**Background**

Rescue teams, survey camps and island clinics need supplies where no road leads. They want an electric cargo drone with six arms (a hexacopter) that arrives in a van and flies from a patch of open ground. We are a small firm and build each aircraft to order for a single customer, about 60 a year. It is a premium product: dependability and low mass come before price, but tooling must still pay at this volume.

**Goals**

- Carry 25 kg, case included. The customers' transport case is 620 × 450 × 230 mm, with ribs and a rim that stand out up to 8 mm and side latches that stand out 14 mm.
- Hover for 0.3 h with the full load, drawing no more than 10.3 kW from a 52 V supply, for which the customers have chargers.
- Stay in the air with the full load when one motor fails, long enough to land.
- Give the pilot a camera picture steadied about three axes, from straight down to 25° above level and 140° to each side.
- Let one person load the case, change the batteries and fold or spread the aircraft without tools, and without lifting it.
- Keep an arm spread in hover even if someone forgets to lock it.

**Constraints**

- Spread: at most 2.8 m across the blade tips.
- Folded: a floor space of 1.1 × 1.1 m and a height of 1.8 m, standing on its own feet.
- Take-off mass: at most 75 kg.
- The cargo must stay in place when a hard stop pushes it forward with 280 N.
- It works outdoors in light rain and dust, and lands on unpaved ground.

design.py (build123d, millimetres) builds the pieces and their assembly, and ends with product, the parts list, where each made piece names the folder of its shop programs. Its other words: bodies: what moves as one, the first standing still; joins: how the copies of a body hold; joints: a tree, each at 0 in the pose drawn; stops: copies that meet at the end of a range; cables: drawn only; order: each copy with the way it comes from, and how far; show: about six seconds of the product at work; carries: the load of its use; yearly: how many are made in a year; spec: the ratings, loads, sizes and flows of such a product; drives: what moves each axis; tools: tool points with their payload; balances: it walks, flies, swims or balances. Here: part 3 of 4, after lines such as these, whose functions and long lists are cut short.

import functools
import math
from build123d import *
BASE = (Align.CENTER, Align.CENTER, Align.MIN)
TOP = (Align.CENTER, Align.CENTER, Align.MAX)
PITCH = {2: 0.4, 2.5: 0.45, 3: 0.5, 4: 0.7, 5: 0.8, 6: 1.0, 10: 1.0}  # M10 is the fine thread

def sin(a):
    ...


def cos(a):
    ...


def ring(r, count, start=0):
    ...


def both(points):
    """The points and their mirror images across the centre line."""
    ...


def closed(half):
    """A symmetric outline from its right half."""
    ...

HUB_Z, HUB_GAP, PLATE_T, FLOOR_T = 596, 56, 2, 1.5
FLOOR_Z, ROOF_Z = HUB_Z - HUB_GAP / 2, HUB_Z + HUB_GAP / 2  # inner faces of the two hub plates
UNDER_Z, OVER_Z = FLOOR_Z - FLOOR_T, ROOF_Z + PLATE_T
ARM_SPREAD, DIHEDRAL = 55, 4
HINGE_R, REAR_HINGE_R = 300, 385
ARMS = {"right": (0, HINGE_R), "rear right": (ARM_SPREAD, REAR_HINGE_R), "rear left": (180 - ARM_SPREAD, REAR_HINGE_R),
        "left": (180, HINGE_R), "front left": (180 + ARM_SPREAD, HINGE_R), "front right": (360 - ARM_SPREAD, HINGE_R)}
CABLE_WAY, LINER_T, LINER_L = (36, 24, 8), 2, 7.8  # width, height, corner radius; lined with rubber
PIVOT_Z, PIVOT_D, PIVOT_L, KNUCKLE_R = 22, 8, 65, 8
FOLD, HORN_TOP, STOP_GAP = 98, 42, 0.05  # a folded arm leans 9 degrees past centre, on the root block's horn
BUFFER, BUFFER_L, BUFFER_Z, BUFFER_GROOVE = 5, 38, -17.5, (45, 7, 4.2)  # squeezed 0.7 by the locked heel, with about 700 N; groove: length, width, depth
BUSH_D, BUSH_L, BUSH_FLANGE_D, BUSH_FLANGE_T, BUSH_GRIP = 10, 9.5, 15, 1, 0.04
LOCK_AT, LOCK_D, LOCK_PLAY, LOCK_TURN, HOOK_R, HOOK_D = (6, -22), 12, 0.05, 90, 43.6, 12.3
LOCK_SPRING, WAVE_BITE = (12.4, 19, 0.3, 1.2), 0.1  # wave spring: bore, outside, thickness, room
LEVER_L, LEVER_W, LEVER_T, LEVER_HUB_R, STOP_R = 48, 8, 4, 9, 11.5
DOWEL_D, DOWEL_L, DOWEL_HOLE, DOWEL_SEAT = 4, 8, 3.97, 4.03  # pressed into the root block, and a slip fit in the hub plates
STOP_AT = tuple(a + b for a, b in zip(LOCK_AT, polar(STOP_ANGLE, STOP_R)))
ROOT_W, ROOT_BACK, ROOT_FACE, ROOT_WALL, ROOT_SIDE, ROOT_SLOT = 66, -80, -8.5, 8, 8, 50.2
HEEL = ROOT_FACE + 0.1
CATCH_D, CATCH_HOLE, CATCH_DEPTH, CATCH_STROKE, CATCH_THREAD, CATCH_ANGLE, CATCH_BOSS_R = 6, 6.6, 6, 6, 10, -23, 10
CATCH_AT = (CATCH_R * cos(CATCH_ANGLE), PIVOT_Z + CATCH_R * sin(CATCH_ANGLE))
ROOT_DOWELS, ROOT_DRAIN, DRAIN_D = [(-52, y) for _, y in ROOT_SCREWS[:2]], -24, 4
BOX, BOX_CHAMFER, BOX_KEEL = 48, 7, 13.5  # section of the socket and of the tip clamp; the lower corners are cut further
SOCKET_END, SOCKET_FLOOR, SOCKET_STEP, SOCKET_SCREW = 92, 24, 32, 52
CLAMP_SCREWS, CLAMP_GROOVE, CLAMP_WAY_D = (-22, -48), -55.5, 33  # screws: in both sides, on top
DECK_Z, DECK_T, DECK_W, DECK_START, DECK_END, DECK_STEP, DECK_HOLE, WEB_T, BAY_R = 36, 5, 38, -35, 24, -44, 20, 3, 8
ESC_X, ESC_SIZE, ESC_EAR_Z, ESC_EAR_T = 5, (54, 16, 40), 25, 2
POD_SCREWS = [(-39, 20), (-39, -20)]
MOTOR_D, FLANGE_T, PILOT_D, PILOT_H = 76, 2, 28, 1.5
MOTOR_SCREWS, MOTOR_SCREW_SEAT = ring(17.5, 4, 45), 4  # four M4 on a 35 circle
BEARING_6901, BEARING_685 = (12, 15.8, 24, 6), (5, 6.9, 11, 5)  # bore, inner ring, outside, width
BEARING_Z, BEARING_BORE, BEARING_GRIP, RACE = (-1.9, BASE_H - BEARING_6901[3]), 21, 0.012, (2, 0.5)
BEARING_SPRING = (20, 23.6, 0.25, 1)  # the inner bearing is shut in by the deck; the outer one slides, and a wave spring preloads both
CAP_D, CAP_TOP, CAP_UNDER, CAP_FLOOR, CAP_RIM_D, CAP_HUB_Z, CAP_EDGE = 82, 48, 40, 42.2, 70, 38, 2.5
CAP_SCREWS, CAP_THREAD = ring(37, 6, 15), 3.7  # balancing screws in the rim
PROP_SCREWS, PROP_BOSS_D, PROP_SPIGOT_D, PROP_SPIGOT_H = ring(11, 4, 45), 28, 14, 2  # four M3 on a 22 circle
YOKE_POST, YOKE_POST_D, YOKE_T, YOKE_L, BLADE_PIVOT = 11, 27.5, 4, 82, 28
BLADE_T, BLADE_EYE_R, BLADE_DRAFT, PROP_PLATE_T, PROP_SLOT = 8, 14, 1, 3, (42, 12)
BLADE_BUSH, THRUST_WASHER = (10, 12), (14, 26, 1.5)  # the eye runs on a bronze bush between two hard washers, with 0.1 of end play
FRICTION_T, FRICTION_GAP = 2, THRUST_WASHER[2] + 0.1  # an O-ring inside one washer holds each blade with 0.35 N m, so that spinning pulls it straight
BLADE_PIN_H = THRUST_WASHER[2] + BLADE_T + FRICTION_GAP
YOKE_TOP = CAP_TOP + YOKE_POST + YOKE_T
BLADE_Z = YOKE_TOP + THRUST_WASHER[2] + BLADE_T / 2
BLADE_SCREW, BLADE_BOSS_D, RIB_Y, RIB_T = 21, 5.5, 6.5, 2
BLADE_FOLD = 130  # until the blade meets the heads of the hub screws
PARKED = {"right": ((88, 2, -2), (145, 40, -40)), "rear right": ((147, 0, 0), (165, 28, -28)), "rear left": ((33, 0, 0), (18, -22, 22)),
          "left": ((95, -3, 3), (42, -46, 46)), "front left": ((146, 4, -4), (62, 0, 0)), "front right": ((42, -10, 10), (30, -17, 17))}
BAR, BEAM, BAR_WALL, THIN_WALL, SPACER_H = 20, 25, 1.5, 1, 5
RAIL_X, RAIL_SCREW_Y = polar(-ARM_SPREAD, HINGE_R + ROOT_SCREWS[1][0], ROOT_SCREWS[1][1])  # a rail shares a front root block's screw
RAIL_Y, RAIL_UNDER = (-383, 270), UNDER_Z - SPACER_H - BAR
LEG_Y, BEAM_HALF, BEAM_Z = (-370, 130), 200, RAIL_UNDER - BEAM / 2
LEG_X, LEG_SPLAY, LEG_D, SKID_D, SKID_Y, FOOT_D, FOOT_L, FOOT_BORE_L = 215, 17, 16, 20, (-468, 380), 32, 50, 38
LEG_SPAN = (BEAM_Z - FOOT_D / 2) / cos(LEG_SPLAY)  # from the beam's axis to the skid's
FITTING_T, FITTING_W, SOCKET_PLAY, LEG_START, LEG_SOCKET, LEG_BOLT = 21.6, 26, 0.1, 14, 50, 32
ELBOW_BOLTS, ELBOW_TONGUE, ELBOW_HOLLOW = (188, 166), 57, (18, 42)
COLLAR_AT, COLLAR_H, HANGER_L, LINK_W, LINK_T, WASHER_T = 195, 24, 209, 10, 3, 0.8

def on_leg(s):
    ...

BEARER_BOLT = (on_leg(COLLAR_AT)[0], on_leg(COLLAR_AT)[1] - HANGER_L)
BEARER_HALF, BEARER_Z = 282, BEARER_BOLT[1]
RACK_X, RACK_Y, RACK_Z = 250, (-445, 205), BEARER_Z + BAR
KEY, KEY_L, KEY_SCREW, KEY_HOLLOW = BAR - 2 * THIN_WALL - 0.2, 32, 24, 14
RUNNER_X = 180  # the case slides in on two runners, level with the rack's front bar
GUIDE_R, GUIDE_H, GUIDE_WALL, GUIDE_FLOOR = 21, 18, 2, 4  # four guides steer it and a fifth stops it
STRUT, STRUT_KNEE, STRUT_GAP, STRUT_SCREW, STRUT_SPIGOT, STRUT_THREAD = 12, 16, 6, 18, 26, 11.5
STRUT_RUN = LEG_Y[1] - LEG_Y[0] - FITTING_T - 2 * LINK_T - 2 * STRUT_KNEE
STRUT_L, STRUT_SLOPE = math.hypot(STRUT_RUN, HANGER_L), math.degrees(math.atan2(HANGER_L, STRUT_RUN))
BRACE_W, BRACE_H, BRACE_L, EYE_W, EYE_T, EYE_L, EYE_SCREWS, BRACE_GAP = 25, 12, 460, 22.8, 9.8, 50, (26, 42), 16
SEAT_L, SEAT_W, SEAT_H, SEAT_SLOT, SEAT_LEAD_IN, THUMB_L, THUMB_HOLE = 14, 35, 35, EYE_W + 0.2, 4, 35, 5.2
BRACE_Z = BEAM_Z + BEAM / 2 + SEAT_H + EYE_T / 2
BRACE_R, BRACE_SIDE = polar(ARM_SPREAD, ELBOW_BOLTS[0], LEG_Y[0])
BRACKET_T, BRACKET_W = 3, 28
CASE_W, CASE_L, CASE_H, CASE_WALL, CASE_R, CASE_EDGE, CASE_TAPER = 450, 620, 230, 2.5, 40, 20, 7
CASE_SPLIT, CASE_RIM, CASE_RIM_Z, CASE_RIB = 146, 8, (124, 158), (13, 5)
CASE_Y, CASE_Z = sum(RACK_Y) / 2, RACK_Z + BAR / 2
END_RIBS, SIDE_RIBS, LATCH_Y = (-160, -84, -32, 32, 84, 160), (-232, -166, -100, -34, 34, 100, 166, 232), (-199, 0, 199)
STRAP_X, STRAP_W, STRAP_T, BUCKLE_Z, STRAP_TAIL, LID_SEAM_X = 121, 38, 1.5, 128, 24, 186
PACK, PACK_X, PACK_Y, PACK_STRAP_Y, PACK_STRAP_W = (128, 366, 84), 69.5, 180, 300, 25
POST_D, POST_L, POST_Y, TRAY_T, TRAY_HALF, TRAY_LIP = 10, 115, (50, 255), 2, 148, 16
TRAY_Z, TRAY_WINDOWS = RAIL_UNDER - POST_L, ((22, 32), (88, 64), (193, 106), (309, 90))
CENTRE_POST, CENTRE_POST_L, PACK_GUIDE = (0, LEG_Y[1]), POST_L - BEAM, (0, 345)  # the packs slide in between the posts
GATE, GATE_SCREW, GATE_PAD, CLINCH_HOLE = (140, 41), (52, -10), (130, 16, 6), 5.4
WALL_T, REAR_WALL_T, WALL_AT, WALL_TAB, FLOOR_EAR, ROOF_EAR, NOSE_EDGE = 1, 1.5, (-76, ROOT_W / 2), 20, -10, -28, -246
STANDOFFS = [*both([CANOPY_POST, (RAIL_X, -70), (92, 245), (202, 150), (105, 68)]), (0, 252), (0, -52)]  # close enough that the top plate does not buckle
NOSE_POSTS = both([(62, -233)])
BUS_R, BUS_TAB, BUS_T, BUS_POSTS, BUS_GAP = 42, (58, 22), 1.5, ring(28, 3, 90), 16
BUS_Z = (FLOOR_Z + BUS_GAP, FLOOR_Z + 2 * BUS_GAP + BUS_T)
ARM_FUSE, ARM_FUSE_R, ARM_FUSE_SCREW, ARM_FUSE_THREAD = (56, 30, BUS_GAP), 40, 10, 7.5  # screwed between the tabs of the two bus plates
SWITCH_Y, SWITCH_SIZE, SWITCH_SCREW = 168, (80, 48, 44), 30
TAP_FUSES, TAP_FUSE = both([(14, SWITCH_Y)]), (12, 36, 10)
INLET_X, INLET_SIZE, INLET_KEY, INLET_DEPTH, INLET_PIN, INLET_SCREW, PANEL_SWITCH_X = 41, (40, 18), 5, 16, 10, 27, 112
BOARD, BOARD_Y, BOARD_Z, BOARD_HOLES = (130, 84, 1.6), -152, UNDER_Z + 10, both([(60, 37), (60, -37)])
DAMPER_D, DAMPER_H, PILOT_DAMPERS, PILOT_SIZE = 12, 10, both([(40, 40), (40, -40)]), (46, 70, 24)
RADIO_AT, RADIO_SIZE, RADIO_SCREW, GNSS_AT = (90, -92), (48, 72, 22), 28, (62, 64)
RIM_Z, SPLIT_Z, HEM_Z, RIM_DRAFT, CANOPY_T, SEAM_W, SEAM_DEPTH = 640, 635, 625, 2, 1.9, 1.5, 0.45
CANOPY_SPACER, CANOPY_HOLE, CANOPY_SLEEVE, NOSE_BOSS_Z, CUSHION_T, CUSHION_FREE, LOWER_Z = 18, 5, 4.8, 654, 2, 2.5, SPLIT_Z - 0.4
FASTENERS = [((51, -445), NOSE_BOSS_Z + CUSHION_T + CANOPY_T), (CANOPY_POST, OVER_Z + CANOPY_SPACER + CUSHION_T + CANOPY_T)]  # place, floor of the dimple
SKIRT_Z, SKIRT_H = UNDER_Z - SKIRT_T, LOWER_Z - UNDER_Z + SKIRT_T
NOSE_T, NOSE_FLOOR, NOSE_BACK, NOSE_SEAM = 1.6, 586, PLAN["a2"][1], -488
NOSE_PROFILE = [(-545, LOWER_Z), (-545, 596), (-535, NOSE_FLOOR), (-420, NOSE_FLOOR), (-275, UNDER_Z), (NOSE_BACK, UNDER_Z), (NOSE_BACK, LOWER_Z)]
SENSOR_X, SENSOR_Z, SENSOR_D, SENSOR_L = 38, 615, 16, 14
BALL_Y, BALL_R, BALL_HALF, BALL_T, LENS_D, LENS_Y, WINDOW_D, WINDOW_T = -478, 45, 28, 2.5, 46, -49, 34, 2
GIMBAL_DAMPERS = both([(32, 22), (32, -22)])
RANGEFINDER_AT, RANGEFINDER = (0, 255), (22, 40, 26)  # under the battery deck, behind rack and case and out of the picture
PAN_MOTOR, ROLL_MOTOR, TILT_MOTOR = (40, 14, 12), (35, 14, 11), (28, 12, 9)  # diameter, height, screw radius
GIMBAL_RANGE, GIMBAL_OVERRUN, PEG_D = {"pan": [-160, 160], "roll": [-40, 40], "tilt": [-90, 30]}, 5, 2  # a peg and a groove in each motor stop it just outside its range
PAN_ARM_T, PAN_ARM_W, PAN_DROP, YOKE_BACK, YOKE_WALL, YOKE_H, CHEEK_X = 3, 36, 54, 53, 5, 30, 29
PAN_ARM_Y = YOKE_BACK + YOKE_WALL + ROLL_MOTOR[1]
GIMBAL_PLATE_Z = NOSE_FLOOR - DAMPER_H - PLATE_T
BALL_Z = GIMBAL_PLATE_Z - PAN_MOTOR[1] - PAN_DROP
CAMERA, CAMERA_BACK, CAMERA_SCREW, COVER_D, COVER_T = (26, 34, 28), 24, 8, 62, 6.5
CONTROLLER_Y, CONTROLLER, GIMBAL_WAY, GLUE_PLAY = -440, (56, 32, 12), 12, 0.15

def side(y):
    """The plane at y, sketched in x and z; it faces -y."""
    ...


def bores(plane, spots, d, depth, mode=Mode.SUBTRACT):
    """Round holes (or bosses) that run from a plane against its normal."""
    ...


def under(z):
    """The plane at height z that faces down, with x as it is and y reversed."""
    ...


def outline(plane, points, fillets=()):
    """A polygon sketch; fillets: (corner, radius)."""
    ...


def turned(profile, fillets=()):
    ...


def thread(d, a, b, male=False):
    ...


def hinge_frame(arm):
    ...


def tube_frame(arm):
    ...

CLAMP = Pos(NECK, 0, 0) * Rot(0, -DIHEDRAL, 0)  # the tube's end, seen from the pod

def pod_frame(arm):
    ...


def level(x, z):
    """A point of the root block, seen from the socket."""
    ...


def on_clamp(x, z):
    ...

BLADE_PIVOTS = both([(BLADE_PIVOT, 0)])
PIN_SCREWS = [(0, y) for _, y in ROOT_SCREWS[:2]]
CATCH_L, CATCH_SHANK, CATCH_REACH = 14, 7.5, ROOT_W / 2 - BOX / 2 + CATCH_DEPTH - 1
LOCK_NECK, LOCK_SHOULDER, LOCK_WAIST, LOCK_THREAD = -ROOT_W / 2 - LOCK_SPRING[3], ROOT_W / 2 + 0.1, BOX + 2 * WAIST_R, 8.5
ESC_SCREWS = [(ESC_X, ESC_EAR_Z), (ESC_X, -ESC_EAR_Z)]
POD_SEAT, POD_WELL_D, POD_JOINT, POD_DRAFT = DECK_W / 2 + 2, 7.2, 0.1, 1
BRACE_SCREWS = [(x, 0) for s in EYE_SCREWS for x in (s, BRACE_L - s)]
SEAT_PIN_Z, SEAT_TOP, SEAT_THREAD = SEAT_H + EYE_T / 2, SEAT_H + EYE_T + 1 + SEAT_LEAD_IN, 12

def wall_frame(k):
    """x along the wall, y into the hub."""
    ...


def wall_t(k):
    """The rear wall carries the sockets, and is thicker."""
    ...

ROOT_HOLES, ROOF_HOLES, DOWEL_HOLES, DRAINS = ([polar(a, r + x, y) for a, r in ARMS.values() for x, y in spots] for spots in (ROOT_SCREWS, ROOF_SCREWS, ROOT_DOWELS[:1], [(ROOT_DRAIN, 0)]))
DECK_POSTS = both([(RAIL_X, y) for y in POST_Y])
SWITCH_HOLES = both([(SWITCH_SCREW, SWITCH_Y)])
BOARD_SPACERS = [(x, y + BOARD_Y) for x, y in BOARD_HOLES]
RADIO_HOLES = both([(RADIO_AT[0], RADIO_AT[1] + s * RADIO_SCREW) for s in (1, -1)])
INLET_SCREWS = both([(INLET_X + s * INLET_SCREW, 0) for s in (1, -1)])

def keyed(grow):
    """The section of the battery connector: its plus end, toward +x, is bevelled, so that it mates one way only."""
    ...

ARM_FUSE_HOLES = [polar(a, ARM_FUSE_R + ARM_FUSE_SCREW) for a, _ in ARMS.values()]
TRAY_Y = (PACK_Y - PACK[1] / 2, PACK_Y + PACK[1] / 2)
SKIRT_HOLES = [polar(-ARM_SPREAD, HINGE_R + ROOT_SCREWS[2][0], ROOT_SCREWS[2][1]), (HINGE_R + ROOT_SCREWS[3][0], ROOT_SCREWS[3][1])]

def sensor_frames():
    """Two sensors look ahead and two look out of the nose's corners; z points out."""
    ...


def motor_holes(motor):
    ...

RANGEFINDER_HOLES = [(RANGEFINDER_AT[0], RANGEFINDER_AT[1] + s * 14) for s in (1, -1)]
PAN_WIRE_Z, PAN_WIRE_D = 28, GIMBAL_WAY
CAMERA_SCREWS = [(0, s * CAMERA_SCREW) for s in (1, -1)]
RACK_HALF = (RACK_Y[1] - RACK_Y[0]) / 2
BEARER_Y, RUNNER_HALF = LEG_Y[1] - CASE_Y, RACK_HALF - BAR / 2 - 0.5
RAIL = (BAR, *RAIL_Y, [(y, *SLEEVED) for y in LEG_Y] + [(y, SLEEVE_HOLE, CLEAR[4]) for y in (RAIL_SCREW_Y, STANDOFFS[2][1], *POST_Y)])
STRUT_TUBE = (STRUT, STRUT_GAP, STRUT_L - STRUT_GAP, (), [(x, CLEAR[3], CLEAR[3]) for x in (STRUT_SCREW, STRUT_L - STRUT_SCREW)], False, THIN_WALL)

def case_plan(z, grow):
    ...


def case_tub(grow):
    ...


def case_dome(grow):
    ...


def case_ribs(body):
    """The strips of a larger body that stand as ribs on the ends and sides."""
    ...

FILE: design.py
def make_case_body():
    ribs = case_ribs(case_tub(CASE_RIB[1]))
    with BuildPart() as case:
        add(case_tub(0))
        add(ribs)
        extrude(case_plan(CASE_RIM_Z[0], CASE_RIM - 2), CASE_SPLIT - CASE_RIM_Z[0])
        extrude(case_plan(CASE_SPLIT - 7, CASE_RIM), 7)
        add(case_tub(-CASE_WALL), mode=Mode.SUBTRACT)
    return case.part


def make_case_lid():
    ribs = case_ribs(case_dome(CASE_RIB[1]))
    with BuildPart() as lid:
        add(case_dome(0))
        add(ribs)
        extrude(case_plan(CASE_SPLIT, CASE_RIM - 2), 2)
        extrude(case_plan(CASE_SPLIT + 2, CASE_RIM), CASE_RIM_Z[1] - CASE_SPLIT - 2)
        add(case_dome(-CASE_WALL), mode=Mode.SUBTRACT)
        with Locations(*both([(LID_SEAM_X, 0)])), Locations((0, 0, CASE_H - SEAM_DEPTH)):
            Box(SEAM_W, CASE_L, SEAM_DEPTH, align=BASE, mode=Mode.SUBTRACT)
        for s in (1, -1):  # draw latches, hooked under the body's rim
            latch = [(s * (CASE_W / 2 + x), CASE_SPLIT + z) for x, z in ((0, 12), (0, 34), (9, 34), (14, 22), (14, -44), (9, -58), (1, -58), (1, -22), (CASE_RIM, -22), (CASE_RIM, 12))]
            for y in LATCH_Y:
                extrude(outline(side(y), latch), 21, both=True)
    return lid.part


def make_cargo_strap():
    """38 mm webbing over the lid and round the rack, with its tail folded under the buckle; y and z as on the case."""
    end, bar, knee = CASE_L / 2 + CASE_RIM, RACK_HALF + BAR / 2, BUCKLE_Z - 36
    path = closed([(BEARER_Y + BAR / 2, -2 * BAR), (bar, -BAR), (bar, 0), (end, knee), (end, CASE_H)])
    inside = outline(Plane.XY, path, [(p, CASE_EDGE + CASE_RIM) for p in both([(end, CASE_H)])])
    with BuildPart() as strap:
        with BuildSketch(Plane.YZ):
            add(inside)
            offset(amount=STRAP_T)
            with Locations(Pos(-end, knee - 2) * Rot(0, 0, -math.degrees(math.atan2(bar - end, knee)))):
                RectangleRounded(4 * STRAP_T, STRAP_TAIL, STRAP_T, align=(Align.MAX, Align.MAX))
            add(inside, mode=Mode.SUBTRACT)
        extrude(amount=STRAP_W / 2, both=True)
    return strap.part


def make_buckle():
    """Lies on the strap at z = 0."""
    with BuildPart() as buckle:
        with BuildSketch():
            RectangleRounded(STRAP_W + 10, 62, 6)
            RectangleRounded(STRAP_W + 1, 53, 2, mode=Mode.SUBTRACT)
        extrude(amount=5)
        fillet(buckle.edges().group_by(Axis.Z)[-1], 1.6)
        with Locations((0, -23, 4.7)):  # the cam bites into the webbing
            Cylinder(4.9, STRAP_W + 3, rotation=(0, 90, 0))
        with Locations((0, -23, 0)):  # and presses it on the bar behind
            Box(STRAP_W + 10, 5, STRAP_T + 3.5, align=TOP)
            Box(STRAP_W + 1, 5, STRAP_T, align=TOP, mode=Mode.SUBTRACT)
    return buckle.part


def make_pack_strap():
    with BuildPart() as strap:
        with BuildSketch(Plane.XZ):
            with Locations((0, (PACK[2] - TRAY_T) / 2)):
                RectangleRounded(PACK[0] + 2 * STRAP_T, PACK[2] + TRAY_T + 2 * STRAP_T, STRAP_T)
                Rectangle(PACK[0], PACK[2] + TRAY_T, mode=Mode.SUBTRACT)
        extrude(amount=PACK_STRAP_W / 2, both=True)
        with Locations((0, 0, PACK[2] + STRAP_T)):
            Box(40, PACK_STRAP_W + 6, 10, align=BASE)
    return strap.part


# ---- Bought electrical units

def make_unit(size, holes=(), d=3, fins=0):
    """A housed unit that stands on z = 0, with tapped holes in its foot."""
    with BuildPart() as unit:
        Box(*size, align=BASE)
        fillet(unit.edges().filter_by(Axis.Z), 3)
        if holes:
            bores(under(0), holes, d, 9)
        if fins:
            with Locations((0, 0, size[2])), GridLocations(size[0] / (fins + 1), 1, fins, 1):
                Box(size[0] / (fins + 1) / 2, size[1], 4, align=TOP, mode=Mode.SUBTRACT)
    return unit.part


def unit_threads(holes, d=3):
    return [thread(d, (x, y, 0), (x, y, 9)) for x, y in holes]


def fore_and_aft(y):
    return [(0, y), (0, -y)]


def make_radio():
    with BuildPart() as radio:
        add(make_unit(RADIO_SIZE, fore_and_aft(RADIO_SCREW), fins=7))
        bores(Plane.XY.offset(RADIO_SIZE[2] + 6), [(0, 8)], 36, 10, Mode.ADD)  # fan
        bores(Plane.XY.offset(RADIO_SIZE[2] + 6), [(0, 8)], 32, 3)
        bores(Plane.XY.offset(RADIO_SIZE[2] + 34), both([(14, -28)]), 8, 38, Mode.ADD)  # stub aerials
    return radio.part


def make_receiver():
    with BuildPart() as receiver:
        Cylinder(25, 16, align=BASE)
        fillet(receiver.edges().group_by(Axis.Z)[-1], 5)
        Cylinder(2, 8, align=TOP)
    return receiver.part


LATCH, PLUG_GRIP = (12, 1.5, 0.6), 24  # width, thickness and barb of the plug's latch

def make_inlet():
    """Panel socket with its pins inside a shroud; its flange lies on the wall's inner face at z = 0, its mouth points to +z."""
    with BuildPart() as inlet:
        with BuildSketch():
            RectangleRounded(2 * INLET_SCREW + 10, INLET_SIZE[1] + 10, 4)
        extrude(amount=-6)
        extrude(Pos(0, 0, -14) * keyed(2), 14 + INLET_DEPTH)
        extrude(keyed(0.1), INLET_DEPTH, mode=Mode.SUBTRACT)
        bores(Plane.XY.offset(INLET_DEPTH - 3), both([(INLET_PIN, 0)]), 8, INLET_DEPTH - 3, Mode.ADD)
        with Locations((0, INLET_SIZE[1] / 2 + 2, INLET_DEPTH - 6)):  # notch for the plug's latch
            Box(LATCH[0] + 1, 1.6, 4, mode=Mode.SUBTRACT)
        bores(Plane.XY, both([(INLET_SCREW, 0)]), 3, 6)
    return inlet.part


def make_plug():
    """On the pack's leads, with its live contacts recessed; z = 0 meets the socket's mouth."""
    top, (width, thick, barb) = INLET_SIZE[1] / 2 + 2, LATCH
    with BuildPart() as plug:
        extrude(keyed(2), PLUG_GRIP)
        extrude(keyed(0), 0.5 - INLET_DEPTH)
        bores(under(-INLET_DEPTH), both([(INLET_PIN, 0)]), 8, INLET_DEPTH - 2)
        latch = [(top - 1, PLUG_GRIP), (top - 1, PLUG_GRIP - 5), (top + 0.1, PLUG_GRIP - 5), (top + 0.1, -4.1), (top - barb, -4.1), (top - barb, -5.5), (top + 0.5, -7.8), (top + 5, -7.8), (top + 5, -6.3),
                 (top + thick, -6.3), (top + thick, PLUG_GRIP)]
        extrude(outline(Plane.YZ, latch), width / 2, both=True)
    return plug.part


def make_arm_fuse():
    """Two fuses and the arm's keyed plug, at the +x end, in one housing; the plus screw goes in above, the minus one below."""
    with BuildPart() as block:
        Box(*ARM_FUSE, align=(Align.MIN, Align.CENTER, Align.MIN))
        fillet(block.edges().filter_by(Axis.Z), 3)
        for plane in (under(0), Plane.XY.offset(ARM_FUSE[2])):
            bores(plane, [(ARM_FUSE_SCREW, 0)], 4, ARM_FUSE_THREAD)
    return block.part


def make_pad(size):
    with BuildPart() as pad:
        Box(*size, align=BASE)
    return pad.part


def make_panel_switch(knob_d):
    """16 mm panel switch; z = 0 is the panel's outer face."""
    with BuildPart() as switch:
        turned([(0, -26), (8, -26), (8, 0), (10, 0), (10, 3), (5, 3), (5, 9), (knob_d / 2, 9), (knob_d / 2, 15), (0, 17)])
    return switch.part


def make_sensor():
    with BuildPart() as sensor:
        turned([(0, -SENSOR_L), (SENSOR_D / 2, -SENSOR_L), (SENSOR_D / 2, 0), (10.5, 0), (10.5, 1), (9.5, 2), (7, 2), (5, -1), (0, 0.5)])
    return sensor.part


def make_damper():
    with BuildPart() as damper:
        turned([(1.5, 0), (DAMPER_D / 2, 0), (DAMPER_D / 2, 2), (DAMPER_D / 2 - 1.5, DAMPER_H / 2), (DAMPER_D / 2, DAMPER_H - 2), (DAMPER_D / 2, DAMPER_H), (1.5, DAMPER_H),
                (1.5, DAMPER_H - 4.6), (0, DAMPER_H - 4.6), (0, 4.6), (1.5, 4.6)])
    return damper.part


def make_hex_post(across, length):
    """Hexagon post, tapped below and with a stud on top."""
    with BuildPart() as post:
        with BuildSketch():
            RegularPolygon(across / 2, 6, major_radius=False)
        extrude(amount=length)
        bores(Plane.XY.offset(length + 8), [(0, 0)], 4, 8, Mode.ADD)
        bores(under(0), [(0, 0)], 4, 9)
    return post.part


# ---- Standard parts

def hex_socket(z, across, depth):
    with BuildSketch(Plane.XY.offset(z)) as socket:
        RegularPolygon(across / 2, 6, major_radius=False)
    extrude(socket.sketch, -depth, mode=Mode.SUBTRACT)


def shank(d, length):
    return [(0, -length), (d * 0.38, -length), (d / 2, d * 0.12 - length), (d / 2, 0)]


def make_button_screw(d, length):
    """ISO 7380"""
    head, high, key = {2.5: (4.7, 1.4, 1.5), 3: (5.7, 1.65, 2), 4: (7.6, 2.2, 2.5), 5: (9.5, 2.75, 3)}[d]
    with BuildPart() as screw:
        turned([*shank(d, length), (head / 2, 0), (head / 2, high * 0.15), (head * 0.45, high * 0.45), (head * 0.34, high * 0.8), (head * 0.2, high), (0, high)])
        hex_socket(high, key, high * 0.6)
    return screw.part


def make_cap_screw(d, length):
    """ISO 4762"""
    head, key = {2: (3.8, 1.5), 3: (5.5, 2.5), 4: (7, 3), 6: (10, 5)}[d]
    with BuildPart() as screw:
        turned([*shank(d, length), (head / 2, 0), (head / 2, d * 0.9), (head * 0.45, d), (0, d)])
        hex_socket(d, key, d * 0.55)
    return screw.part


def make_wave_spring(bore, outside, thick, room):
    """Three waves, drawn a little into the faces at z = 0 and z = room."""
    r, low, high = (bore + outside) / 4, -WAVE_BITE, room + WAVE_BITE - thick
    wave = lambda lift: [(x, z + lift) for x, z in ((-outside / 2 - 0.1, low), (-r / 2, high), (r / 2, low), (outside / 2 + 0.1, high))]
    with BuildPart() as spring:
        with BuildSketch(Plane.XZ):
            with BuildLine():
                for lift in (0, thick):
                    Spline(*wave(lift), tangents=[(1, 0)] * 4)
                for a, b in zip(wave(0)[::3], wave(thick)[::3]):
                    Line(a, b)
            make_face()
        extrude(amount=outside, both=True)
        with BuildSketch():
            Circle(outside / 2)
            Circle(bore / 2, mode=Mode.SUBTRACT)
        extrude(amount=2 * room, both=True, mode=Mode.INTERSECT)
    return spring.part


def make_o_ring(bore, cord):
    with BuildPart() as o_ring:
        Torus((bore + cord) / 2, cord / 2)
    return o_ring.part


def make_thumb_screw(d, length):
    with BuildPart() as screw:
        turned([*shank(d, length), (5, 0), (5, 3), (9, 3), (9, 7), (8, 8), (0, 8)])
        bores(Plane.XY.offset(8), ring(9.6, 12), 2.4, 5)
    return screw.part


def make_nut(d, across, hexagon, high):
    with BuildPart() as nut:
        with BuildSketch():
            RegularPolygon(across / 2, 6, major_radius=False)
        extrude(amount=hexagon)
        if high > hexagon:
            Cylinder(across * 0.45, high, align=BASE)
        bores(Plane.XY.offset(high), [(0, 0)], d, high)
    return nut.part


def make_clinch_nut():
    with BuildPart() as nut:
        turned([(2, -0.9), (CLINCH_HOLE / 2, -0.9), (CLINCH_HOLE / 2, 0), (3.95, 0), (3.95, 2), (2, 2)])
    return nut.part


def make_ring(bore, outside, start, end):
    """Washers, inserts, spacers and bearing rings."""
    with BuildPart() as part:
        turned([(bore / 2, start), (outside / 2, start), (outside / 2, end), (bore / 2, end)])
    return part.part


def make_bearing_ring(outer):
    bore, land, outside, width = BEARING_6901
    play, middle = 0.05 * outer, width / 2
    r, half = land / 2 + play, RACE[0] / 2 - play
    race = [(r, 0), (r, middle - half), (r - RACE[1], middle - half), (r - RACE[1], middle + half), (r, middle + half), (r, width)]
    rim = (outside if outer else bore) / 2
    with BuildPart() as part:
        turned([*race, (rim, width), (rim, 0)])
    return part.part


def make_dowel(d, length):
    with BuildPart() as dowel:
        Cylinder(d / 2, length, align=BASE)
        chamfer(dowel.edges().filter_by(GeomType.CIRCLE), d / 10)
    return dowel.part


def make_bush():
    r, seat = PIVOT_D / 2 + 0.02, (BUSH_D + BUSH_GRIP) / 2
    with BuildPart() as bush:
        turned([(r, BUSH_FLANGE_T - BUSH_L), (seat, BUSH_FLANGE_T - BUSH_L), (seat, 0), (BUSH_FLANGE_D / 2, 0), (BUSH_FLANGE_D / 2, BUSH_FLANGE_T), (r, BUSH_FLANGE_T)])
    return bush.part


def make_cable_bush(wall):
    r = GIMBAL_WAY / 2
    with BuildPart() as bush:
        turned([(r - 0.7, 0.1 - wall), (r + 0.1, 0.1 - wall), (r + 0.1, 0), (r + 1.5, 0), (r + 1.5, 1), (r - 0.7, 1)])
    return bush.part


def make_window():
    with BuildPart() as window:
        Cylinder(WINDOW_D / 2, WINDOW_T, align=BASE)
    return window.part


# ---- Assembly: every copy's place, body, joins and step
# Screws in tapped holes are set with medium threadlocker, and pins and bearing rings with retaining compound; the others have lock nuts

PLACES, BODIES, JOINS, JOINTS, STOPS, DRIVES, CABLES = {}, {"airframe": []}, [], [], [], [], []
FLIP, ORIGIN = Rot(180, 0, 0), Location()
UP, DOWN = (0, 0, 1), (0, 0, -1)


def spot(frame, point=(0, 0, 0)):
    return [round(v, 3) for v in (frame * Pos(*point)).position]


def way(frame, vector):
    return [round(v, 5) for v in ((frame * Pos(*vector)).position - frame.position).normalized()]


def facing(point, normal):
    return Plane(point, z_dir=normal).location


def at(spots, z, turn=ORIGIN, frame=ORIGIN):
    return [frame * Pos(x, y, z) * turn for x, y in spots]


class Steps(list):
    """A list of assembly steps for pieces of one body."""

    def __init__(self, body="airframe"):
        self.body = body

    def place(self, piece, frame, body=None):
        PLACES.setdefault(piece, []).append(frame)
        name = f"{piece}-{len(PLACES[piece])}"
        BODIES.setdefault(body or self.body, []).append(name)
        return name

    def step(self, names, source, travel):
        self.append({"put": list(names), **({"from": list(source), "travel": travel} if self else {})})

    def put(self, piece, frame, source=UP, travel=60, body=None, join=None):
        """source is seen in the copy's own frame; join: (copy, kind)."""
        name = self.place(piece, frame, body)
        self.step([name], way(frame, source), travel)
        if join:
            JOINS.append([name, *join])
        return name

    def row(self, piece, frames, travel=60, body=None, join=None):
        """Copies that all come in along their own z."""
        names = [self.place(piece, frame, body) for frame in frames]
        self.step(names, way(frames[0], UP), travel)
        JOINS.extend([name, *join] for name in names if join)
        return names

    def screws(self, size, frames, head="Button", body=None, sunk=0):
        return self.row(f"{head} screw {size}", frames, int(size.partition("x")[2]) + 4 + sunk, body)

    def bolts(self, size, frames, grip, sunk=0):
        self.screws(size, frames, sunk=sunk)
        self.row(f"Lock nut {size[:2]}", [f * Pos(0, 0, -grip) * FLIP for f in frames], 16)

    def group(self, name, steps, source, travel):
        self.append({"group": name, "steps": steps})
        self.append({"put": [f"@{name}"], "from": list(source), "travel": travel})


def hinge(name, on, frame, axis=UP, **more):
    JOINTS.append({"name": name, "type": "hinge", "on": on, "moves": name, "at": spot(frame), "axis": way(frame, axis), **more})


def cable(d, finish, *points):
    """points: (body, frame, place, direction)."""
    CABLES.append({"d": d, "finish": f"{finish} rubber", "through": [[body, spot(frame, p), way(frame, v)] for body, frame, p, v in points]})


def wall_stand(k):
    """z points out of the hub, from the wall's inner face."""
    return wall_frame(k) * Pos(0, wall_t(k) / 2, HUB_Z) * Rot(90, 0, 0)


INLETS = at(both([(INLET_X, 0)]), 0, frame=wall_stand(1))
RAIL_SHARES = both([(RAIL_X, RAIL_SCREW_Y), STANDOFFS[2]])  # screws that hold a rail too


def fit_hub(order):
    own = lambda spots: [p for p in spots if min(math.dist(p, q) for q in RAIL_SHARES + both(SKIRT_HOLES)) > 1]
    plate = order.put("Bottom plate", Pos(0, 0, UNDER_Z))
    for frame in at(BOARD_SPACERS, UNDER_Z):
        order.put("Board spacer", frame, DOWN, 15, join=(plate, "press"))
    roots = {}
    for arm in ARMS:
        block, frame = Steps(), hinge_frame(arm)
        roots[arm] = root = block.put("Root block", frame)
        block.put("Heel buffer", frame * Pos(ROOT_FACE - BUFFER_GROOVE[2], 0, BUFFER_Z), (1, 0, 0), 45, join=(root, "glue"))
        block.put("Way liner", frame * Pos(ROOT_FACE - ROOT_WALL, 0, 0), (1, 0, 0), 55, join=(root, "glue"))
        for turn, proud in ((ORIGIN, PLATE_T), (FLIP, FLOOR_T)):
            block.row("Dowel", at(ROOT_DOWELS, HUB_GAP / 2 + proud - DOWEL_L, frame=frame * turn), 12, join=(root, "press"))
        order.group(f"{arm} root", block, UP, 20)
    order.screws("M4x10", at(own(ROOT_HOLES), UNDER_Z, FLIP))
    order.row("Standoff", at(own(STANDOFFS), FLOOR_Z))
    order.screws("M4x10", at(own(STANDOFFS), UNDER_Z, FLIP))

    bus = Steps()
    bus.put("Bus plate", Pos(0, 0, BUS_Z[0]))
    bus.step([bus.place("Insulator", frame) for frame in at(BUS_POSTS, FLOOR_Z)], DOWN, 12)
    bus.row("Insulator", at(BUS_POSTS, BUS_Z[0] + BUS_T))
    bus.row("Arm fuse block", [Rot(0, 0, angle) * Pos(ARM_FUSE_R, 0, BUS_Z[0] + BUS_T) for angle, _ in ARMS.values()])
    bus.screws("M4x8", at(ARM_FUSE_HOLES, BUS_Z[0], FLIP))
    bus.put("Bus plate", Pos(0, 0, BUS_Z[1]))
    bus.row("Lock nut M4", at(BUS_POSTS, BUS_Z[1] + BUS_T))
    bus.screws("M4x8", at(ARM_FUSE_HOLES, BUS_Z[1] + BUS_T))
    order.group("bus", bus, UP, 60)
    order.screws("M4x8", at(BUS_POSTS, UNDER_Z, FLIP))
    switch = order.put("Main switch", Pos(0, SWITCH_Y, FLOOR_Z))
    order.screws("M4x8", at(SWITCH_HOLES, UNDER_Z, FLIP))
    order.row("Board fuse", at(TAP_FUSES, FLOOR_Z + SWITCH_SIZE[2]), join=(switch, "glue"))  # foam tape
    order.put("Power board", Pos(0, BOARD_Y, BOARD_Z))
    order.screws("M3x6", at(BOARD_SPACERS, BOARD_Z + BOARD[2]))

    for k, piece in ((0, "Long wall"), (2, "Long wall"), (3, "Short wall"), (5, "Short wall"), (4, "Front wall")):
        order.put(piece, wall_stand(k), (0, 1, 0))
    panel = Steps()
    panel.put("Rear wall", wall_stand(1))
    for frame in INLETS:
        panel.put("Battery socket", frame, DOWN, 25)
    panel.screws("M3x6", at(INLET_SCREWS, REAR_WALL_T, frame=wall_stand(1)))
    switches = at(both([(PANEL_SWITCH_X, 0)]), REAR_WALL_T, frame=wall_stand(1))
    panel.put("Stop button", switches[0], UP, 30)
    panel.put("Arming switch", switches[1], UP, 30)
    panel.row("Switch nut", [f * Pos(0, 0, -REAR_WALL_T) * FLIP for f in switches], 30)
    order.group("rear panel", panel, UP, 70)

    for piece in ("Skirt right", "Skirt left"):
        order.put(piece, Pos(0, 0, SKIRT_Z), DOWN, 80)
    order.screws("M4x10", at(both(SKIRT_HOLES), SKIRT_Z, FLIP))
    for x, _ in both([(RAIL_X, 0)]):
        rail = Steps()
        tube = rail.put("Rail", Pos(x, 0, RAIL_UNDER + BAR / 2) * Rot(0, 0, 90))
        rail.row("Rail sleeve", at([(x, y) for y, _, _ in RAIL[3]], RAIL_UNDER, FLIP), BAR, join=(tube, "glue"))
        rail.row("Spacer", at([(x, y) for y, _, _ in RAIL[3][1:]], RAIL_UNDER + BAR), 10, join=(tube, "glue"))
        order.group(f"rail {x:.0f}", rail, DOWN, 60)
    order.row("Standoff", at(RAIL_SHARES[2:], FLOOR_Z))
    order.screws("M4x35", at(RAIL_SHARES, RAIL_UNDER, FLIP))
    order.row("Deck post", at(DECK_POSTS, RAIL_UNDER, FLIP))
    order.screws("M4x35", at(DECK_POSTS, FLOOR_Z))
    below = BEAM_Z - BEAM / 2
    for y, size, more in zip(LEG_Y, ("M5x55", "M5x60"), (0, SPACER_H + FLOOR_T)):
        beam, heads = Steps(), at(both([(RAIL_X, y)]), below, FLIP)
        tube = beam.put("Cross beam", Pos(0, y, BEAM_Z))
        beam.row("Beam sleeve", heads, BEAM, join=(tube, "glue"))
        if y == CENTRE_POST[1]:
            beam.put("Beam sleeve", Pos(0, y, RAIL_UNDER), UP, BEAM, join=(tube, "glue"))
            beam.put("Centre post", Pos(0, y, TRAY_Z), DOWN, 10)
            beam.screws("M4x35", [Pos(0, y, RAIL_UNDER)])
            beam.row("Pack pad", at(both([(PACK_X, y)]), below, FLIP), 10, join=(tube, "glue"))
        order.group(f"beam {y}", beam, DOWN, 140)
        order.bolts(size, heads, BEAM + BAR + more)
    deck = Steps()
    sheet = deck.put("Battery deck", Pos(0, 0, TRAY_Z - TRAY_T))
    deck.row("Clinch nut", [facing((x, TRAY_Y[1] + TRAY_T, TRAY_Z - TRAY_T + z), (0, -1, 0)) for x, z in both([GATE_SCREW])], 6, join=(sheet, "press"))
    deck.put("Standoff", Pos(*PACK_GUIDE, TRAY_Z))
    deck.screws("M4x10", at([PACK_GUIDE], TRAY_Z - TRAY_T, FLIP))
    deck.put("Rangefinder", Pos(*RANGEFINDER_AT, TRAY_Z - TRAY_T) * FLIP, UP, 30)
    deck.screws("M3x10", at(RANGEFINDER_HOLES, TRAY_Z))  # their heads lie between the packs
    order.group("deck", deck, DOWN, 80)
    order.screws("M4x10", at([*DECK_POSTS, CENTRE_POST], TRAY_Z - TRAY_T, FLIP))

    top = Steps()
    roof = top.put("Top plate", Pos(0, 0, ROOF_Z))
    top.row("Damper", at(PILOT_DAMPERS, OVER_Z))
    top.screws("M3x6", at(PILOT_DAMPERS, ROOF_Z, FLIP))
    tray = top.put("Controller tray", Pos(0, 0, OVER_Z + DAMPER_H))
    top.screws("M3x6", at(PILOT_DAMPERS, OVER_Z + DAMPER_H + PLATE_T))
    top.put("Flight controller", Pos(0, 0, OVER_Z + DAMPER_H + PLATE_T), join=(tray, "glue"))  # foam tape
    top.row("Radio", at(both([RADIO_AT]), OVER_Z))
    top.screws("M3x10", at(RADIO_HOLES, ROOF_Z, FLIP))
    top.row("Standoff", at(both([GNSS_AT]), OVER_Z))
    top.screws("M4x10", at(both([GNSS_AT]), ROOF_Z, FLIP))
    top.row("Satellite receiver", at(both([GNSS_AT]), OVER_Z + HUB_GAP))
    order.group("top deck", top, UP, 40)
    order.screws("M4x10", at(ROOF_HOLES + STANDOFFS[2:], OVER_Z))
    order.put("Canopy seal", Pos(0, 0, OVER_Z), UP, 90, join=(roof, "glue"))
    return roots


def leg_frame(turn, y):
    """x runs down the leg from the cross beam's axis."""
    return Pos(0, y, BEAM_Z) * Rot(0, 0, turn) * Pos(LEG_X, 0, 0) * Rot(0, 90 - LEG_SPLAY, 0)


BRACED = {"front right": -1, "front left": 1}  # the side of the arm that faces the nose


def brace_line(arm, hand):
    return Rot(0, 0, ARMS[arm][0]) * Pos(BRACE_R, -hand * BRACE_SIDE, BRACE_Z)


def fit_gear(order):
    for turn, hand in ((0, 1), (180, -1)):
        gear = Steps()
        skid_frame = Pos(hand * on_leg(LEG_SPAN)[0], 0, FOOT_D / 2) * Rot(0, -hand * LEG_SPLAY, 0) * Rot(0, 0, 90)
        skid = gear.put("Skid", skid_frame)
        for y, end in zip(LEG_Y, (-1, 1)):
            frame = leg_frame(turn, y)
            foot = frame * Pos(LEG_SPAN, 0, 0)
            gear.put("Skid tee", foot, (0, end * hand, 0), 300)
            gear.bolts("M4x35", [foot * Pos(0, 0, FITTING_W / 2)], FITTING_W)
            gear.put("Leg", frame, (-1, 0, 0), 50)
            gear.put("Leg collar", frame * Pos(COLLAR_AT, 0, 0), (-1, 0, 0), 220)
            gear.put("Leg elbow", frame, (-1, 0, 0), 50)
            gear.bolts("M4x30", [frame * facing((LEG_BOLT, -hand * FITTING_T / 2, 0), (0, -hand, 0))], FITTING_T)
        for y, end in zip(SKID_Y, (-1, 1)):
            gear.put("Foot", skid_frame * facing((y, 0, 0), (end, 0, 0)), UP, 50, join=(skid, "press"))
        order.group(f"gear {turn}", gear, (hand, 0, 0), 60)
    below = BEAM_Z - BEAM / 2
    order.bolts("M5x35", at(both([(x, LEG_Y[1]) for x in ELBOW_BOLTS] + [(ELBOW_BOLTS[1], LEG_Y[0])]), below, FLIP), BEAM)
    order.screws("M5x35", at(both([(ELBOW_BOLTS[0], LEG_Y[0])]), below, FLIP))
    order.row("Brace seat", [brace_line(arm, hand) * Pos(0, 0, -SEAT_PIN_Z) * Rot(0, 0, 90 - 90 * hand) for arm, hand in BRACED.items()], 15)

    rack = Steps()
    middle = Pos(0, CASE_Y, RACK_Z)
    corners = [middle * Pos(x, y) * Rot(0, 0, a) for x, y, a in ((-RACK_X, -RACK_HALF, 0), (-RACK_X, RACK_HALF, 270), (RACK_X, -RACK_HALF, 90), (RACK_X, RACK_HALF, 180))]
    for y, turn in ((-RACK_HALF, 0), (RACK_HALF, 180)):
        rack.put("Rack end", middle * Pos(0, y) * Rot(0, 0, turn), DOWN)
    for k, hand in enumerate((-1, 1)):
        flank = Steps()
        tube = flank.put("Rack side", middle * Pos(hand * RACK_X, 0) * Rot(0, 0, 90 * hand))
        flank.row("Rack sleeve", at([(hand * RACK_X, y) for y in LEG_Y], RACK_Z - BAR / 2, FLIP), BAR, join=(tube, "glue"))
        for frame, end in zip(corners[2 * k:2 * k + 2], (-1, 1)):
            flank.step([flank.place("Corner key", frame)], (0, end, 0), 60)
        flank.bolts("M5x30", at([(hand * RACK_X, s * (RACK_HALF - KEY_SCREW)) for s in (1, -1)], BAR / 2, frame=middle), BAR)
        rack.group(f"rack flank {k + 1}", flank, (hand, 0, 0), 60)
    top, corner_lugs = RACK_Z + BAR / 2, both([(RACK_X - KEY_SCREW, y) for y in RACK_Y])
    rack.screws("M5x30", at(corner_lugs, top))
    rack.screws("M5x12", at([(0, RACK_Y[0])], top - BAR + THIN_WALL), sunk=BAR)
    rack.put("Rack sleeve", Pos(0, RACK_Y[1], top), UP, BAR)
    rack.put("Case guide", Pos(0, RACK_Y[1], top) * Rot(0, 0, 90), UP, 10)
    rack.screws("M5x35", at([(0, RACK_Y[1])], top + GUIDE_FLOOR), sunk=GUIDE_H)
    rack.step([rack.place("Tie lug", frame) for frame in at(corner_lugs + [(0, y) for y in RACK_Y], top - BAR)], DOWN, 20)
    for y in LEG_Y:
        bearer = Steps()
        tube = bearer.put("Bearer", Pos(0, y, BEARER_Z))
        bearer.row("Rack sleeve", at(both([(RACK_X, y), (RUNNER_X, y)]), BEARER_Z - BAR / 2, FLIP), BAR, join=(tube, "glue"))
        bearer.row("Rack sleeve", [facing((x, y - BAR / 2, z), (0, -1, 0)) for x, z in both([BEARER_BOLT])], BAR, join=(tube, "glue"))
        rack.group(f"bearer {y}", bearer, DOWN, 60)
        rack.row("Case guide", [Rot(0, 0, turn) * Pos(RACK_X, y * cos(turn), top) for turn in (0, 180)], 10)
        rack.bolts("M5x55", at(both([(RACK_X, y)]), top + GUIDE_FLOOR), 2 * BAR + GUIDE_FLOOR, GUIDE_H)
    rack.row("Runner", at(both([(RUNNER_X, CASE_Y)]), RACK_Z, Rot(0, 0, 90)), 30)
    rack.bolts("M5x30", at(both([(RUNNER_X, y) for y in LEG_Y]), top - BAR + THIN_WALL), BAR + THIN_WALL, BAR)
    order.group("rack", rack, DOWN, 200)

    collar, tee = on_leg(COLLAR_AT), on_leg(LEG_SPAN - LEG_BOLT)
    for hand in (1, -1):
        face = lambda y, p, s, out=0: facing((hand * p[0], y + s * (FITTING_T / 2 + out), p[1]), (0, s, 0))
        for y in LEG_Y:
            for piece, end, s in (("Rack hanger", collar, -1), ("Rack stay", tee, 1)):
                order.put("Washer M4", face(y, BEARER_BOLT, s, -WASHER_T), UP, 10)
                order.put(piece, Plane(spot(face(y, BEARER_BOLT, s)), (hand * (end[0] - BEARER_BOLT[0]), 0, end[1] - BEARER_BOLT[1]), (0, s, 0)).location, UP, 10)
            order.bolts("M4x30", [face(y, tee, 1, LINK_T)], FITTING_T + LINK_T)
        order.bolts("M4x30", [face(LEG_Y[0], collar, -1, LINK_T)], FITTING_T + LINK_T)
        order.bolts("M4x35", [face(LEG_Y[1], BEARER_BOLT, -1, LINK_T)], FITTING_T + 2 * LINK_T)
        strut, seat = Steps(), Pos(face(LEG_Y[0], BEARER_BOLT, 1, LINK_T).position) * Rot(0, 0, 90)
        line = seat * Pos(STRUT_KNEE, 0, 0) * Rot(0, -STRUT_SLOPE, 0)
        tube = strut.put("Rack strut", line)
        for frame in (seat, seat * Pos(STRUT_RUN + 2 * STRUT_KNEE, 0, HANGER_L) * Rot(0, 180, 0)):
            strut.put("Strut end", frame, (-cos(STRUT_SLOPE), 0, -sin(STRUT_SLOPE)), 30, join=(tube, "glue"))
        strut.bolts("M3x18", [line * facing((x, -hand * STRUT / 2, 0), (0, -hand, 0)) for x, _, _ in STRUT_TUBE[4]], STRUT)
        order.group(f"strut {hand}", strut, (hand, 0, 0), 40)
        order.screws("M4x35", [face(LEG_Y[0], BEARER_BOLT, -1, LINK_T)])
        order.screws("M4x35", [face(LEG_Y[1], collar, 1)])


def fit_motor(steps, arm, rotor, frame):
    """The standing half of a motor with its shaft; returns the stator."""
    motor = Steps(steps.body)
    base = motor.put("Motor base", frame)
    inner = []
    for z, source in zip(BEARING_Z, (DOWN, UP)):
        rings = [motor.place("Bearing outer ring", frame * Pos(0, 0, z)), motor.place("Bearing inner ring", frame * Pos(0, 0, z), rotor)]
        motor.step(rings, way(frame, source), 12)
        inner.append(rings[1])
        if source == DOWN:
            JOINS.append([rings[0], base, "press"])
            motor.put("Bearing spring", frame * Pos(0, 0, BEARING_Z[1] - BEARING_SPRING[3]), UP, 12)
            motor.put("Bearing spacer", frame * Pos(0, 0, z + BEARING_6901[3]), UP, 30, rotor)
    shaft = motor.put("Motor shaft", frame, DOWN, 45, rotor)
    JOINS.extend([name, shaft, "press"] for name in inner)
    motor.put("Lead grommet", frame * Pos(0, 0, FLANGE_T), UP, 6, join=(base, "press"))
    stator = motor.put("Stator", frame, UP, 35, join=(base, "glue"))
    steps.group(f"{rotor} motor", motor, way(frame, UP), 10)
    steps.screws("M4x10", at(MOTOR_SCREWS, MOTOR_SCREW_SEAT, frame=frame), "Cap")
    return stator


def fit_rotor(order, arm, rotor, frame, stator, sense, parked):
    """Bell and propeller; sense 1 turns anticlockwise seen from above."""
    upright_frame = Pos(frame.position) * Rot(0, 0, parked[0])
    flipped = way(frame, UP)[2] < 0
    spin = upright_frame * FLIP if flipped else upright_frame
    bell = Steps(rotor)
    cap = bell.put("Lower bell cap" if flipped else "Upper bell cap", spin)
    can = bell.put("Magnet can", spin, DOWN, 12, join=(cap, "glue"))
    bell.screws("M2x3", at(CAP_SCREWS, CAP_TOP, frame=spin), "Cap")
    order.group(f"{rotor} bell", bell, way(spin, UP), 40)
    order.screws("M6x20", [spin * Pos(0, 0, CAP_TOP + PROP_SPIGOT_H)], "Cap", rotor)
    order.put("Hub yoke", spin * Pos(0, 0, CAP_TOP), UP, 15, rotor)
    order.screws("M3x25", at(PROP_SCREWS, YOKE_TOP, frame=spin), "Cap", rotor)
    hinge(rotor, f"{arm} arm", upright_frame, (0, 0, sense))
    DRIVES.append({"joint": rotor, "by": [stator, can], "rated": 2.4, "peak": 3.8, "speed": 27000})  # 0.087 N m an ampere, 28 A and 45 A
    order.row("Thrust washer", at(BLADE_PIVOTS, YOKE_TOP, frame=spin), 14, rotor)
    blades = []
    for k, fold in enumerate(parked[1:]):
        pivot = upright_frame * Rot(0, 0, 180 * k) * Pos(BLADE_PIVOT, 0, -BLADE_Z if flipped else BLADE_Z) * Rot(0, 0, fold)
        steps = Steps(f"{rotor} blade {k + 1}")
        blade = steps.put("Blade CCW" if sense > 0 else "Blade CW", pivot)
        steps.put("Blade bush", pivot, UP, 10, join=(blade, "press"))
        steps.screws("M2.5x6", [pivot * Pos(BLADE_SCREW, 0, BLADE_T / 2)])
        order.group(steps.body, steps, way(spin, UP), 15)
        blades.append((blade, pivot, fold))
    rings = order.row("Friction ring", at(BLADE_PIVOTS, BLADE_Z + (BLADE_T + FRICTION_GAP) / 2, frame=spin), 8, rotor)
    order.row("Thrust washer", at(BLADE_PIVOTS, YOKE_TOP + BLADE_PIN_H - THRUST_WASHER[2], frame=spin), 8, rotor)
    for k, ((blade, pivot, fold), friction) in enumerate(zip(blades, rings)):
        hinge(f"{rotor} blade {k + 1}", rotor, pivot, range=[-BLADE_FOLD - fold, BLADE_FOLD - fold], holds_by=[friction, blade])
    order.put("Hub plate", spin * Pos(0, 0, YOKE_TOP + BLADE_PIN_H), UP, 10, rotor)
    order.screws("M5x12", at(BLADE_PIVOTS, YOKE_TOP + BLADE_PIN_H + PROP_PLATE_T, frame=spin), body=rotor)


def fit_brace(steps, arm, hand):
    line = brace_line(arm, hand)
    brace = Steps(steps.body)
    brace.put("Brace", line)
    for frame in (line, line * Pos(BRACE_L, 0, 0) * Rot(0, 0, 180)):
        brace.put("Brace eye", frame, (-1, 0, 0), 45)
    tail = line * Pos(BRACE_L - EYE_SCREWS[0], 0, 0)
    brace.screws("M4x10", at([p for p in BRACE_SCREWS if p[0] != BRACE_L - EYE_SCREWS[0]], BRACE_H / 2, frame=line))
    brace.put("Spacer", line * Pos(BRACE_L, 0, EYE_T / 2), UP, 10)
    brace.put("Brace spacer", tail * Pos(0, 0, BRACE_H / 2), UP, 10)
    x, z = on_clamp(CLAMP_SCREWS[0], 0)
    brace.put("Brace bracket left" if hand > 0 else "Brace bracket right", pod_frame(arm) * Pos(x, hand * BOX / 2, z), UP, 20)
    brace.bolts("M5x25", [line * Pos(BRACE_L, 0, EYE_T / 2 + SPACER_H + BRACKET_T)], EYE_T + SPACER_H + BRACKET_T)
    brace.screws("M4x16", [tail * Pos(0, 0, EYE_T / 2 + SPACER_H + BRACKET_T)])
    steps.group(f"{arm} brace", brace, way(line, (0, hand, 0)), 40)


THUMB_TURN = round(360 * (THUMB_L + 1) / PITCH[5])

def fit_arm(order, arm, root, sense):
    body, half = f"{arm} arm", BOX / 2
    root_frame, tube, pod = hinge_frame(arm), tube_frame(arm), pod_frame(arm)
    across = lambda frame, x, z, y, s=1: frame * facing((x, s * y, z), (0, s, 0))
    steps = Steps(body)
    pipe = steps.put("Arm tube" if ARMS[arm][1] == HINGE_R else "Rear arm tube", tube)
    socket = steps.put("Arm socket", tube, (-1, 0, 0), 80, join=(pipe, "glue"))
    steps.put("Way liner", tube * Pos(level(HEEL, CABLE_WAY[1] / 2)[0] + 0.1, 0, 0), (-1, 0, 0), 15, join=(socket, "glue"))
    for s in (1, -1):
        steps.put("Hinge bush", across(tube, 0, PIVOT_Z, half, s), UP, 15, join=(socket, "press"))
        steps.screws("M4x6", [across(tube, SOCKET_SCREW, 0, half, s)])
    steps.put("Motor mount", pod, (cos(DIHEDRAL), 0, sin(DIHEDRAL)), 80, join=(pipe, "glue"))
    steps.screws("M4x6", [pod * CLAMP * Pos(CLAMP_SCREWS[1], 0, half)])
    for turn in (ORIGIN, FLIP):
        steps.put("Speed controller", pod * turn * Pos(ESC_X, WEB_T / 2, 0), (0, 1, 0), 30)
    steps.bolts("M3x12", [across(pod, x, z, WEB_T / 2 + ESC_EAR_T) for x, z in ESC_SCREWS], WEB_T + 2 * ESC_EAR_T)
    decks = {f"{arm} upper rotor": pod * Pos(0, 0, DECK_Z), f"{arm} lower rotor": pod * FLIP * Pos(0, 0, DECK_Z)}
    stators = [fit_motor(steps, arm, rotor, frame) for rotor, frame in decks.items()]
    for turn in (ORIGIN, FLIP):
        steps.put("Pod housing", pod * turn, (0, 1, 0), 50)
        steps.screws("M3x8", [across(pod * turn, x, z, POD_SEAT) for x, z in POD_SCREWS])
    hand = BRACED.get(arm)
    for s in (1, -1):
        seat = across(pod * CLAMP, CLAMP_SCREWS[0], 0, half, s)
        if s == hand:
            fit_brace(steps, arm, hand)
            steps.put("Washer M4", seat * Pos(0, 0, BRACKET_T), UP, 10)
            steps.screws("M4x10", [seat * Pos(0, 0, BRACKET_T + WASHER_T)])
        else:
            steps.screws("M4x6", [seat])
    order.group(body, steps, way(root_frame, (1, 0, 0)), 45)

    order.put("Pivot pin", across(root_frame, 0, PIVOT_Z, -PIVOT_L / 2), UP, 75)
    order.screws("M4x6", at(PIN_SCREWS, PIVOT_Z + PIVOT_D / 2 + 6, frame=root_frame))
    stop = order.put("Dowel", across(root_frame, *STOP_AT, ROOT_W / 2 + LEVER_T - 1 - DOWEL_L, -1), UP, 12, join=(root, "press"))
    lock, shaft_frame = f"{arm} lock", root_frame * Pos(LOCK_AT[0], 0, LOCK_AT[1]) * Rot(90, 0, 0)
    spring = order.put("Lock spring", shaft_frame * Pos(0, 0, LOCK_NECK), DOWN, 10)
    shaft = order.put("Lock shaft", shaft_frame, DOWN, 80, lock)
    lever = order.put("Lock lever", shaft_frame * Pos(0, 0, LOCK_SHOULDER), UP, 10, lock)
    order.put("Lever washer", shaft_frame * Pos(0, 0, LOCK_SHOULDER + LEVER_T), UP, 10, lock)
    order.screws("M4x8", [shaft_frame * Pos(0, 0, LOCK_SHOULDER + LEVER_T + 1)], body=lock)
    hinge(lock, "airframe", shaft_frame, range=[0, LOCK_TURN], holds_by=[spring, shaft])
    STOPS.extend({"joint": lock, "at": end, "between": [lever, stop]} for end in (0, LOCK_TURN))
    catch, boss = f"{arm} catch", across(root_frame, *CATCH_AT, ROOT_W / 2)
    plunger = [order.place("Catch body", boss), order.place("Catch pin", boss, catch)]
    order.step(plunger, way(boss, UP), CATCH_REACH + 2)
    hinge(catch, "airframe", boss, type="slide", range=[0, CATCH_STROKE], holds_by=plunger)
    STOPS.extend({"joint": catch, "at": end, "between": plunger} for end in (0, CATCH_STROKE))
    first = {lock: LOCK_TURN, catch: CATCH_STROKE}
    hinge(body, "airframe", root_frame * Pos(0, 0, PIVOT_Z), (0, -1, 0), range=[0, FOLD], after=first, holds_by=[shaft, socket])  # the lock holds it spread, the catch folded
    STOPS.extend({"joint": body, "at": end, "between": [socket, root]} for end in (0, FOLD))
    if hand:
        screw, thumb = f"{arm} brace screw", across(brace_line(arm, hand), 0, 0, SEAT_W / 2, hand)
        order.put("Thumb screw", thumb, UP, THUMB_L + 1, screw)
        first[screw] = THUMB_TURN
        hinge(screw, "airframe", thumb, type="screw", pitch=PITCH[5], range=[0, THUMB_TURN], comes_out=True)
    for (rotor, frame), stator, s, parked in zip(decks.items(), stators, (sense, -sense), PARKED[arm]):
        fit_rotor(order, arm, rotor, frame, stator, s, parked)


def fit_nose(order):
    """It slides in between the hub plates once the front arms are hung."""
    nose = Steps()
    shell = nose.put("Nose shell", ORIGIN)
    nose.row("Insert M4", at(both([FASTENERS[0][0]]), NOSE_BOSS_Z) + at(NOSE_POSTS, ROOF_Z), 12, join=(shell, "press"))  # knurled and set hot
    nose.row("Insert M4", at(NOSE_POSTS, FLOOR_Z, FLIP), 12, join=(shell, "press"))
    for frame in sensor_frames():
        nose.put("Obstacle sensor", frame, UP, 20, join=(shell, "glue"))
    nose.put("Gimbal controller", Pos(0, CONTROLLER_Y, NOSE_FLOOR + NOSE_T), join=(shell, "glue"))  # foam tape
    nose.put("Compass", facing((0, NOSE_PROFILE[0][0] + NOSE_T, SENSOR_Z), (0, 1, 0)), UP, 15, join=(shell, "glue"))  # foam tape
    order.group("nose", nose, (0, -1, 0), 150)
    order.screws("M4x8", at(NOSE_POSTS, UNDER_Z, FLIP))
    order.screws("M4x8", at(NOSE_POSTS, OVER_Z))


BALL = Pos(0, BALL_Y, BALL_Z)


def fit_gimbal(order):
    def motor(steps, name, frame, size, on, source, **more):
        halves = [steps.place(f"{name.capitalize()} stator", frame, on), steps.place(f"{name.capitalize()} rotor", frame, name)]
        steps.step(halves, way(frame, source), 25)
        DRIVES.append({"joint": name, "by": halves, "speed": 90, **more})

    pan = BALL * Pos(0, 0, PAN_DROP + PAN_MOTOR[1]) * FLIP
    roll = BALL * Pos(0, PAN_ARM_Y, 0) * Rot(90, 0, 0)
    tilt = BALL * Pos(CHEEK_X, 0, 0) * Rot(0, -90, 0)
    gimbal = Steps("pan")
    bracket = gimbal.put("Pan arm", BALL)
    for frame in (Pos(0, 0, PAN_DROP - PAN_ARM_T) * FLIP, *[facing((0, PAN_ARM_Y + PAN_ARM_T, z), (0, 1, 0)) for z in (0, PAN_WIRE_Z)]):
        gimbal.put("Long cable bush", BALL * frame, UP, 6, join=(bracket, "press"))
    motor(gimbal, "pan", pan, PAN_MOTOR, "airframe", DOWN, rated=0.1, peak=0.2)
    gimbal.screws("M2.5x6", at(motor_holes(PAN_MOTOR), PAN_MOTOR[1] + PAN_ARM_T, frame=pan))
    motor(gimbal, "roll", roll, ROLL_MOTOR, "pan", UP, rated=0.05, peak=0.12)
    gimbal.screws("M2.5x6", at(motor_holes(ROLL_MOTOR), -PAN_ARM_T, FLIP, roll))
    yoke = gimbal.put("Roll yoke", BALL, (0, -1, 0), 100, "roll")
    gimbal.screws("M2.5x8", at(motor_holes(ROLL_MOTOR), ROLL_MOTOR[1] + YOKE_WALL, frame=roll), body="roll")

    ball = Steps("tilt")
    shell = ball.put("Camera ball", BALL)
    motor(ball, "tilt", tilt, TILT_MOTOR, "roll", DOWN, rated=0.05, peak=0.08)
    ball.screws("M2.5x6", at(motor_holes(TILT_MOTOR), TILT_MOTOR[1] + BALL_T, frame=tilt))
    ball.put("Camera", BALL, (-1, 0, 0), 60)
    ball.screws("M2.5x6", [BALL * facing((x, CAMERA_BACK + 2.5, z), (0, 1, 0)) for x, z in CAMERA_SCREWS])
    ball.put("Window", BALL * facing((0, LENS_Y + 2.5 + WINDOW_T, 0), (0, -1, 0)), UP, 10, join=(shell, "glue"))
    left = BALL * facing((-BALL_HALF, 0, 0), (1, 0, 0))
    lid = Steps("tilt")
    cover = lid.put("Ball cover", left, join=(shell, "glue"))
    rings = [lid.place("Tilt bearing outer ring", left), lid.place("Tilt bearing inner ring", left, "roll")]
    lid.step(rings, (-1, 0, 0), 10)
    ball.group("ball cover", lid, (-1, 0, 0), 12)
    gimbal.group("ball", ball, (0, -1, 0), 100)
    gimbal.screws("M2.5x6", at(motor_holes(TILT_MOTOR), -3, FLIP, tilt), body="roll")
    axle = gimbal.put("Tilt axle", left, DOWN, 25, "roll", (yoke, "glue"))
    JOINS.extend([[rings[0], cover, "press"], [rings[1], axle, "glue"]])

    gimbal.body, plate = "airframe", Pos(0, BALL_Y, GIMBAL_PLATE_Z)
    carrier = gimbal.put("Gimbal plate", plate, UP, 20)
    gimbal.row("Cable bush", at([(0, 0)], PLATE_T, frame=plate), 6, join=(carrier, "press"))
    gimbal.screws("M2.5x6", at(motor_holes(PAN_MOTOR), PLATE_T, frame=plate))
    gimbal.row("Damper", at(GIMBAL_DAMPERS, PLATE_T, frame=plate), 15)
    gimbal.screws("M3x6", at(GIMBAL_DAMPERS, 0, FLIP, plate))
    order.group("gimbal", gimbal, (0, -1, 0), 200)
    order.screws("M3x6", at(GIMBAL_DAMPERS, PLATE_T + DAMPER_H + NOSE_T, frame=plate))
    hinge("pan", "airframe", BALL, range=GIMBAL_RANGE["pan"])
    hinge("roll", "pan", BALL, (0, 1, 0), range=GIMBAL_RANGE["roll"])
    hinge("tilt", "roll", BALL, (-1, 0, 0), range=GIMBAL_RANGE["tilt"])
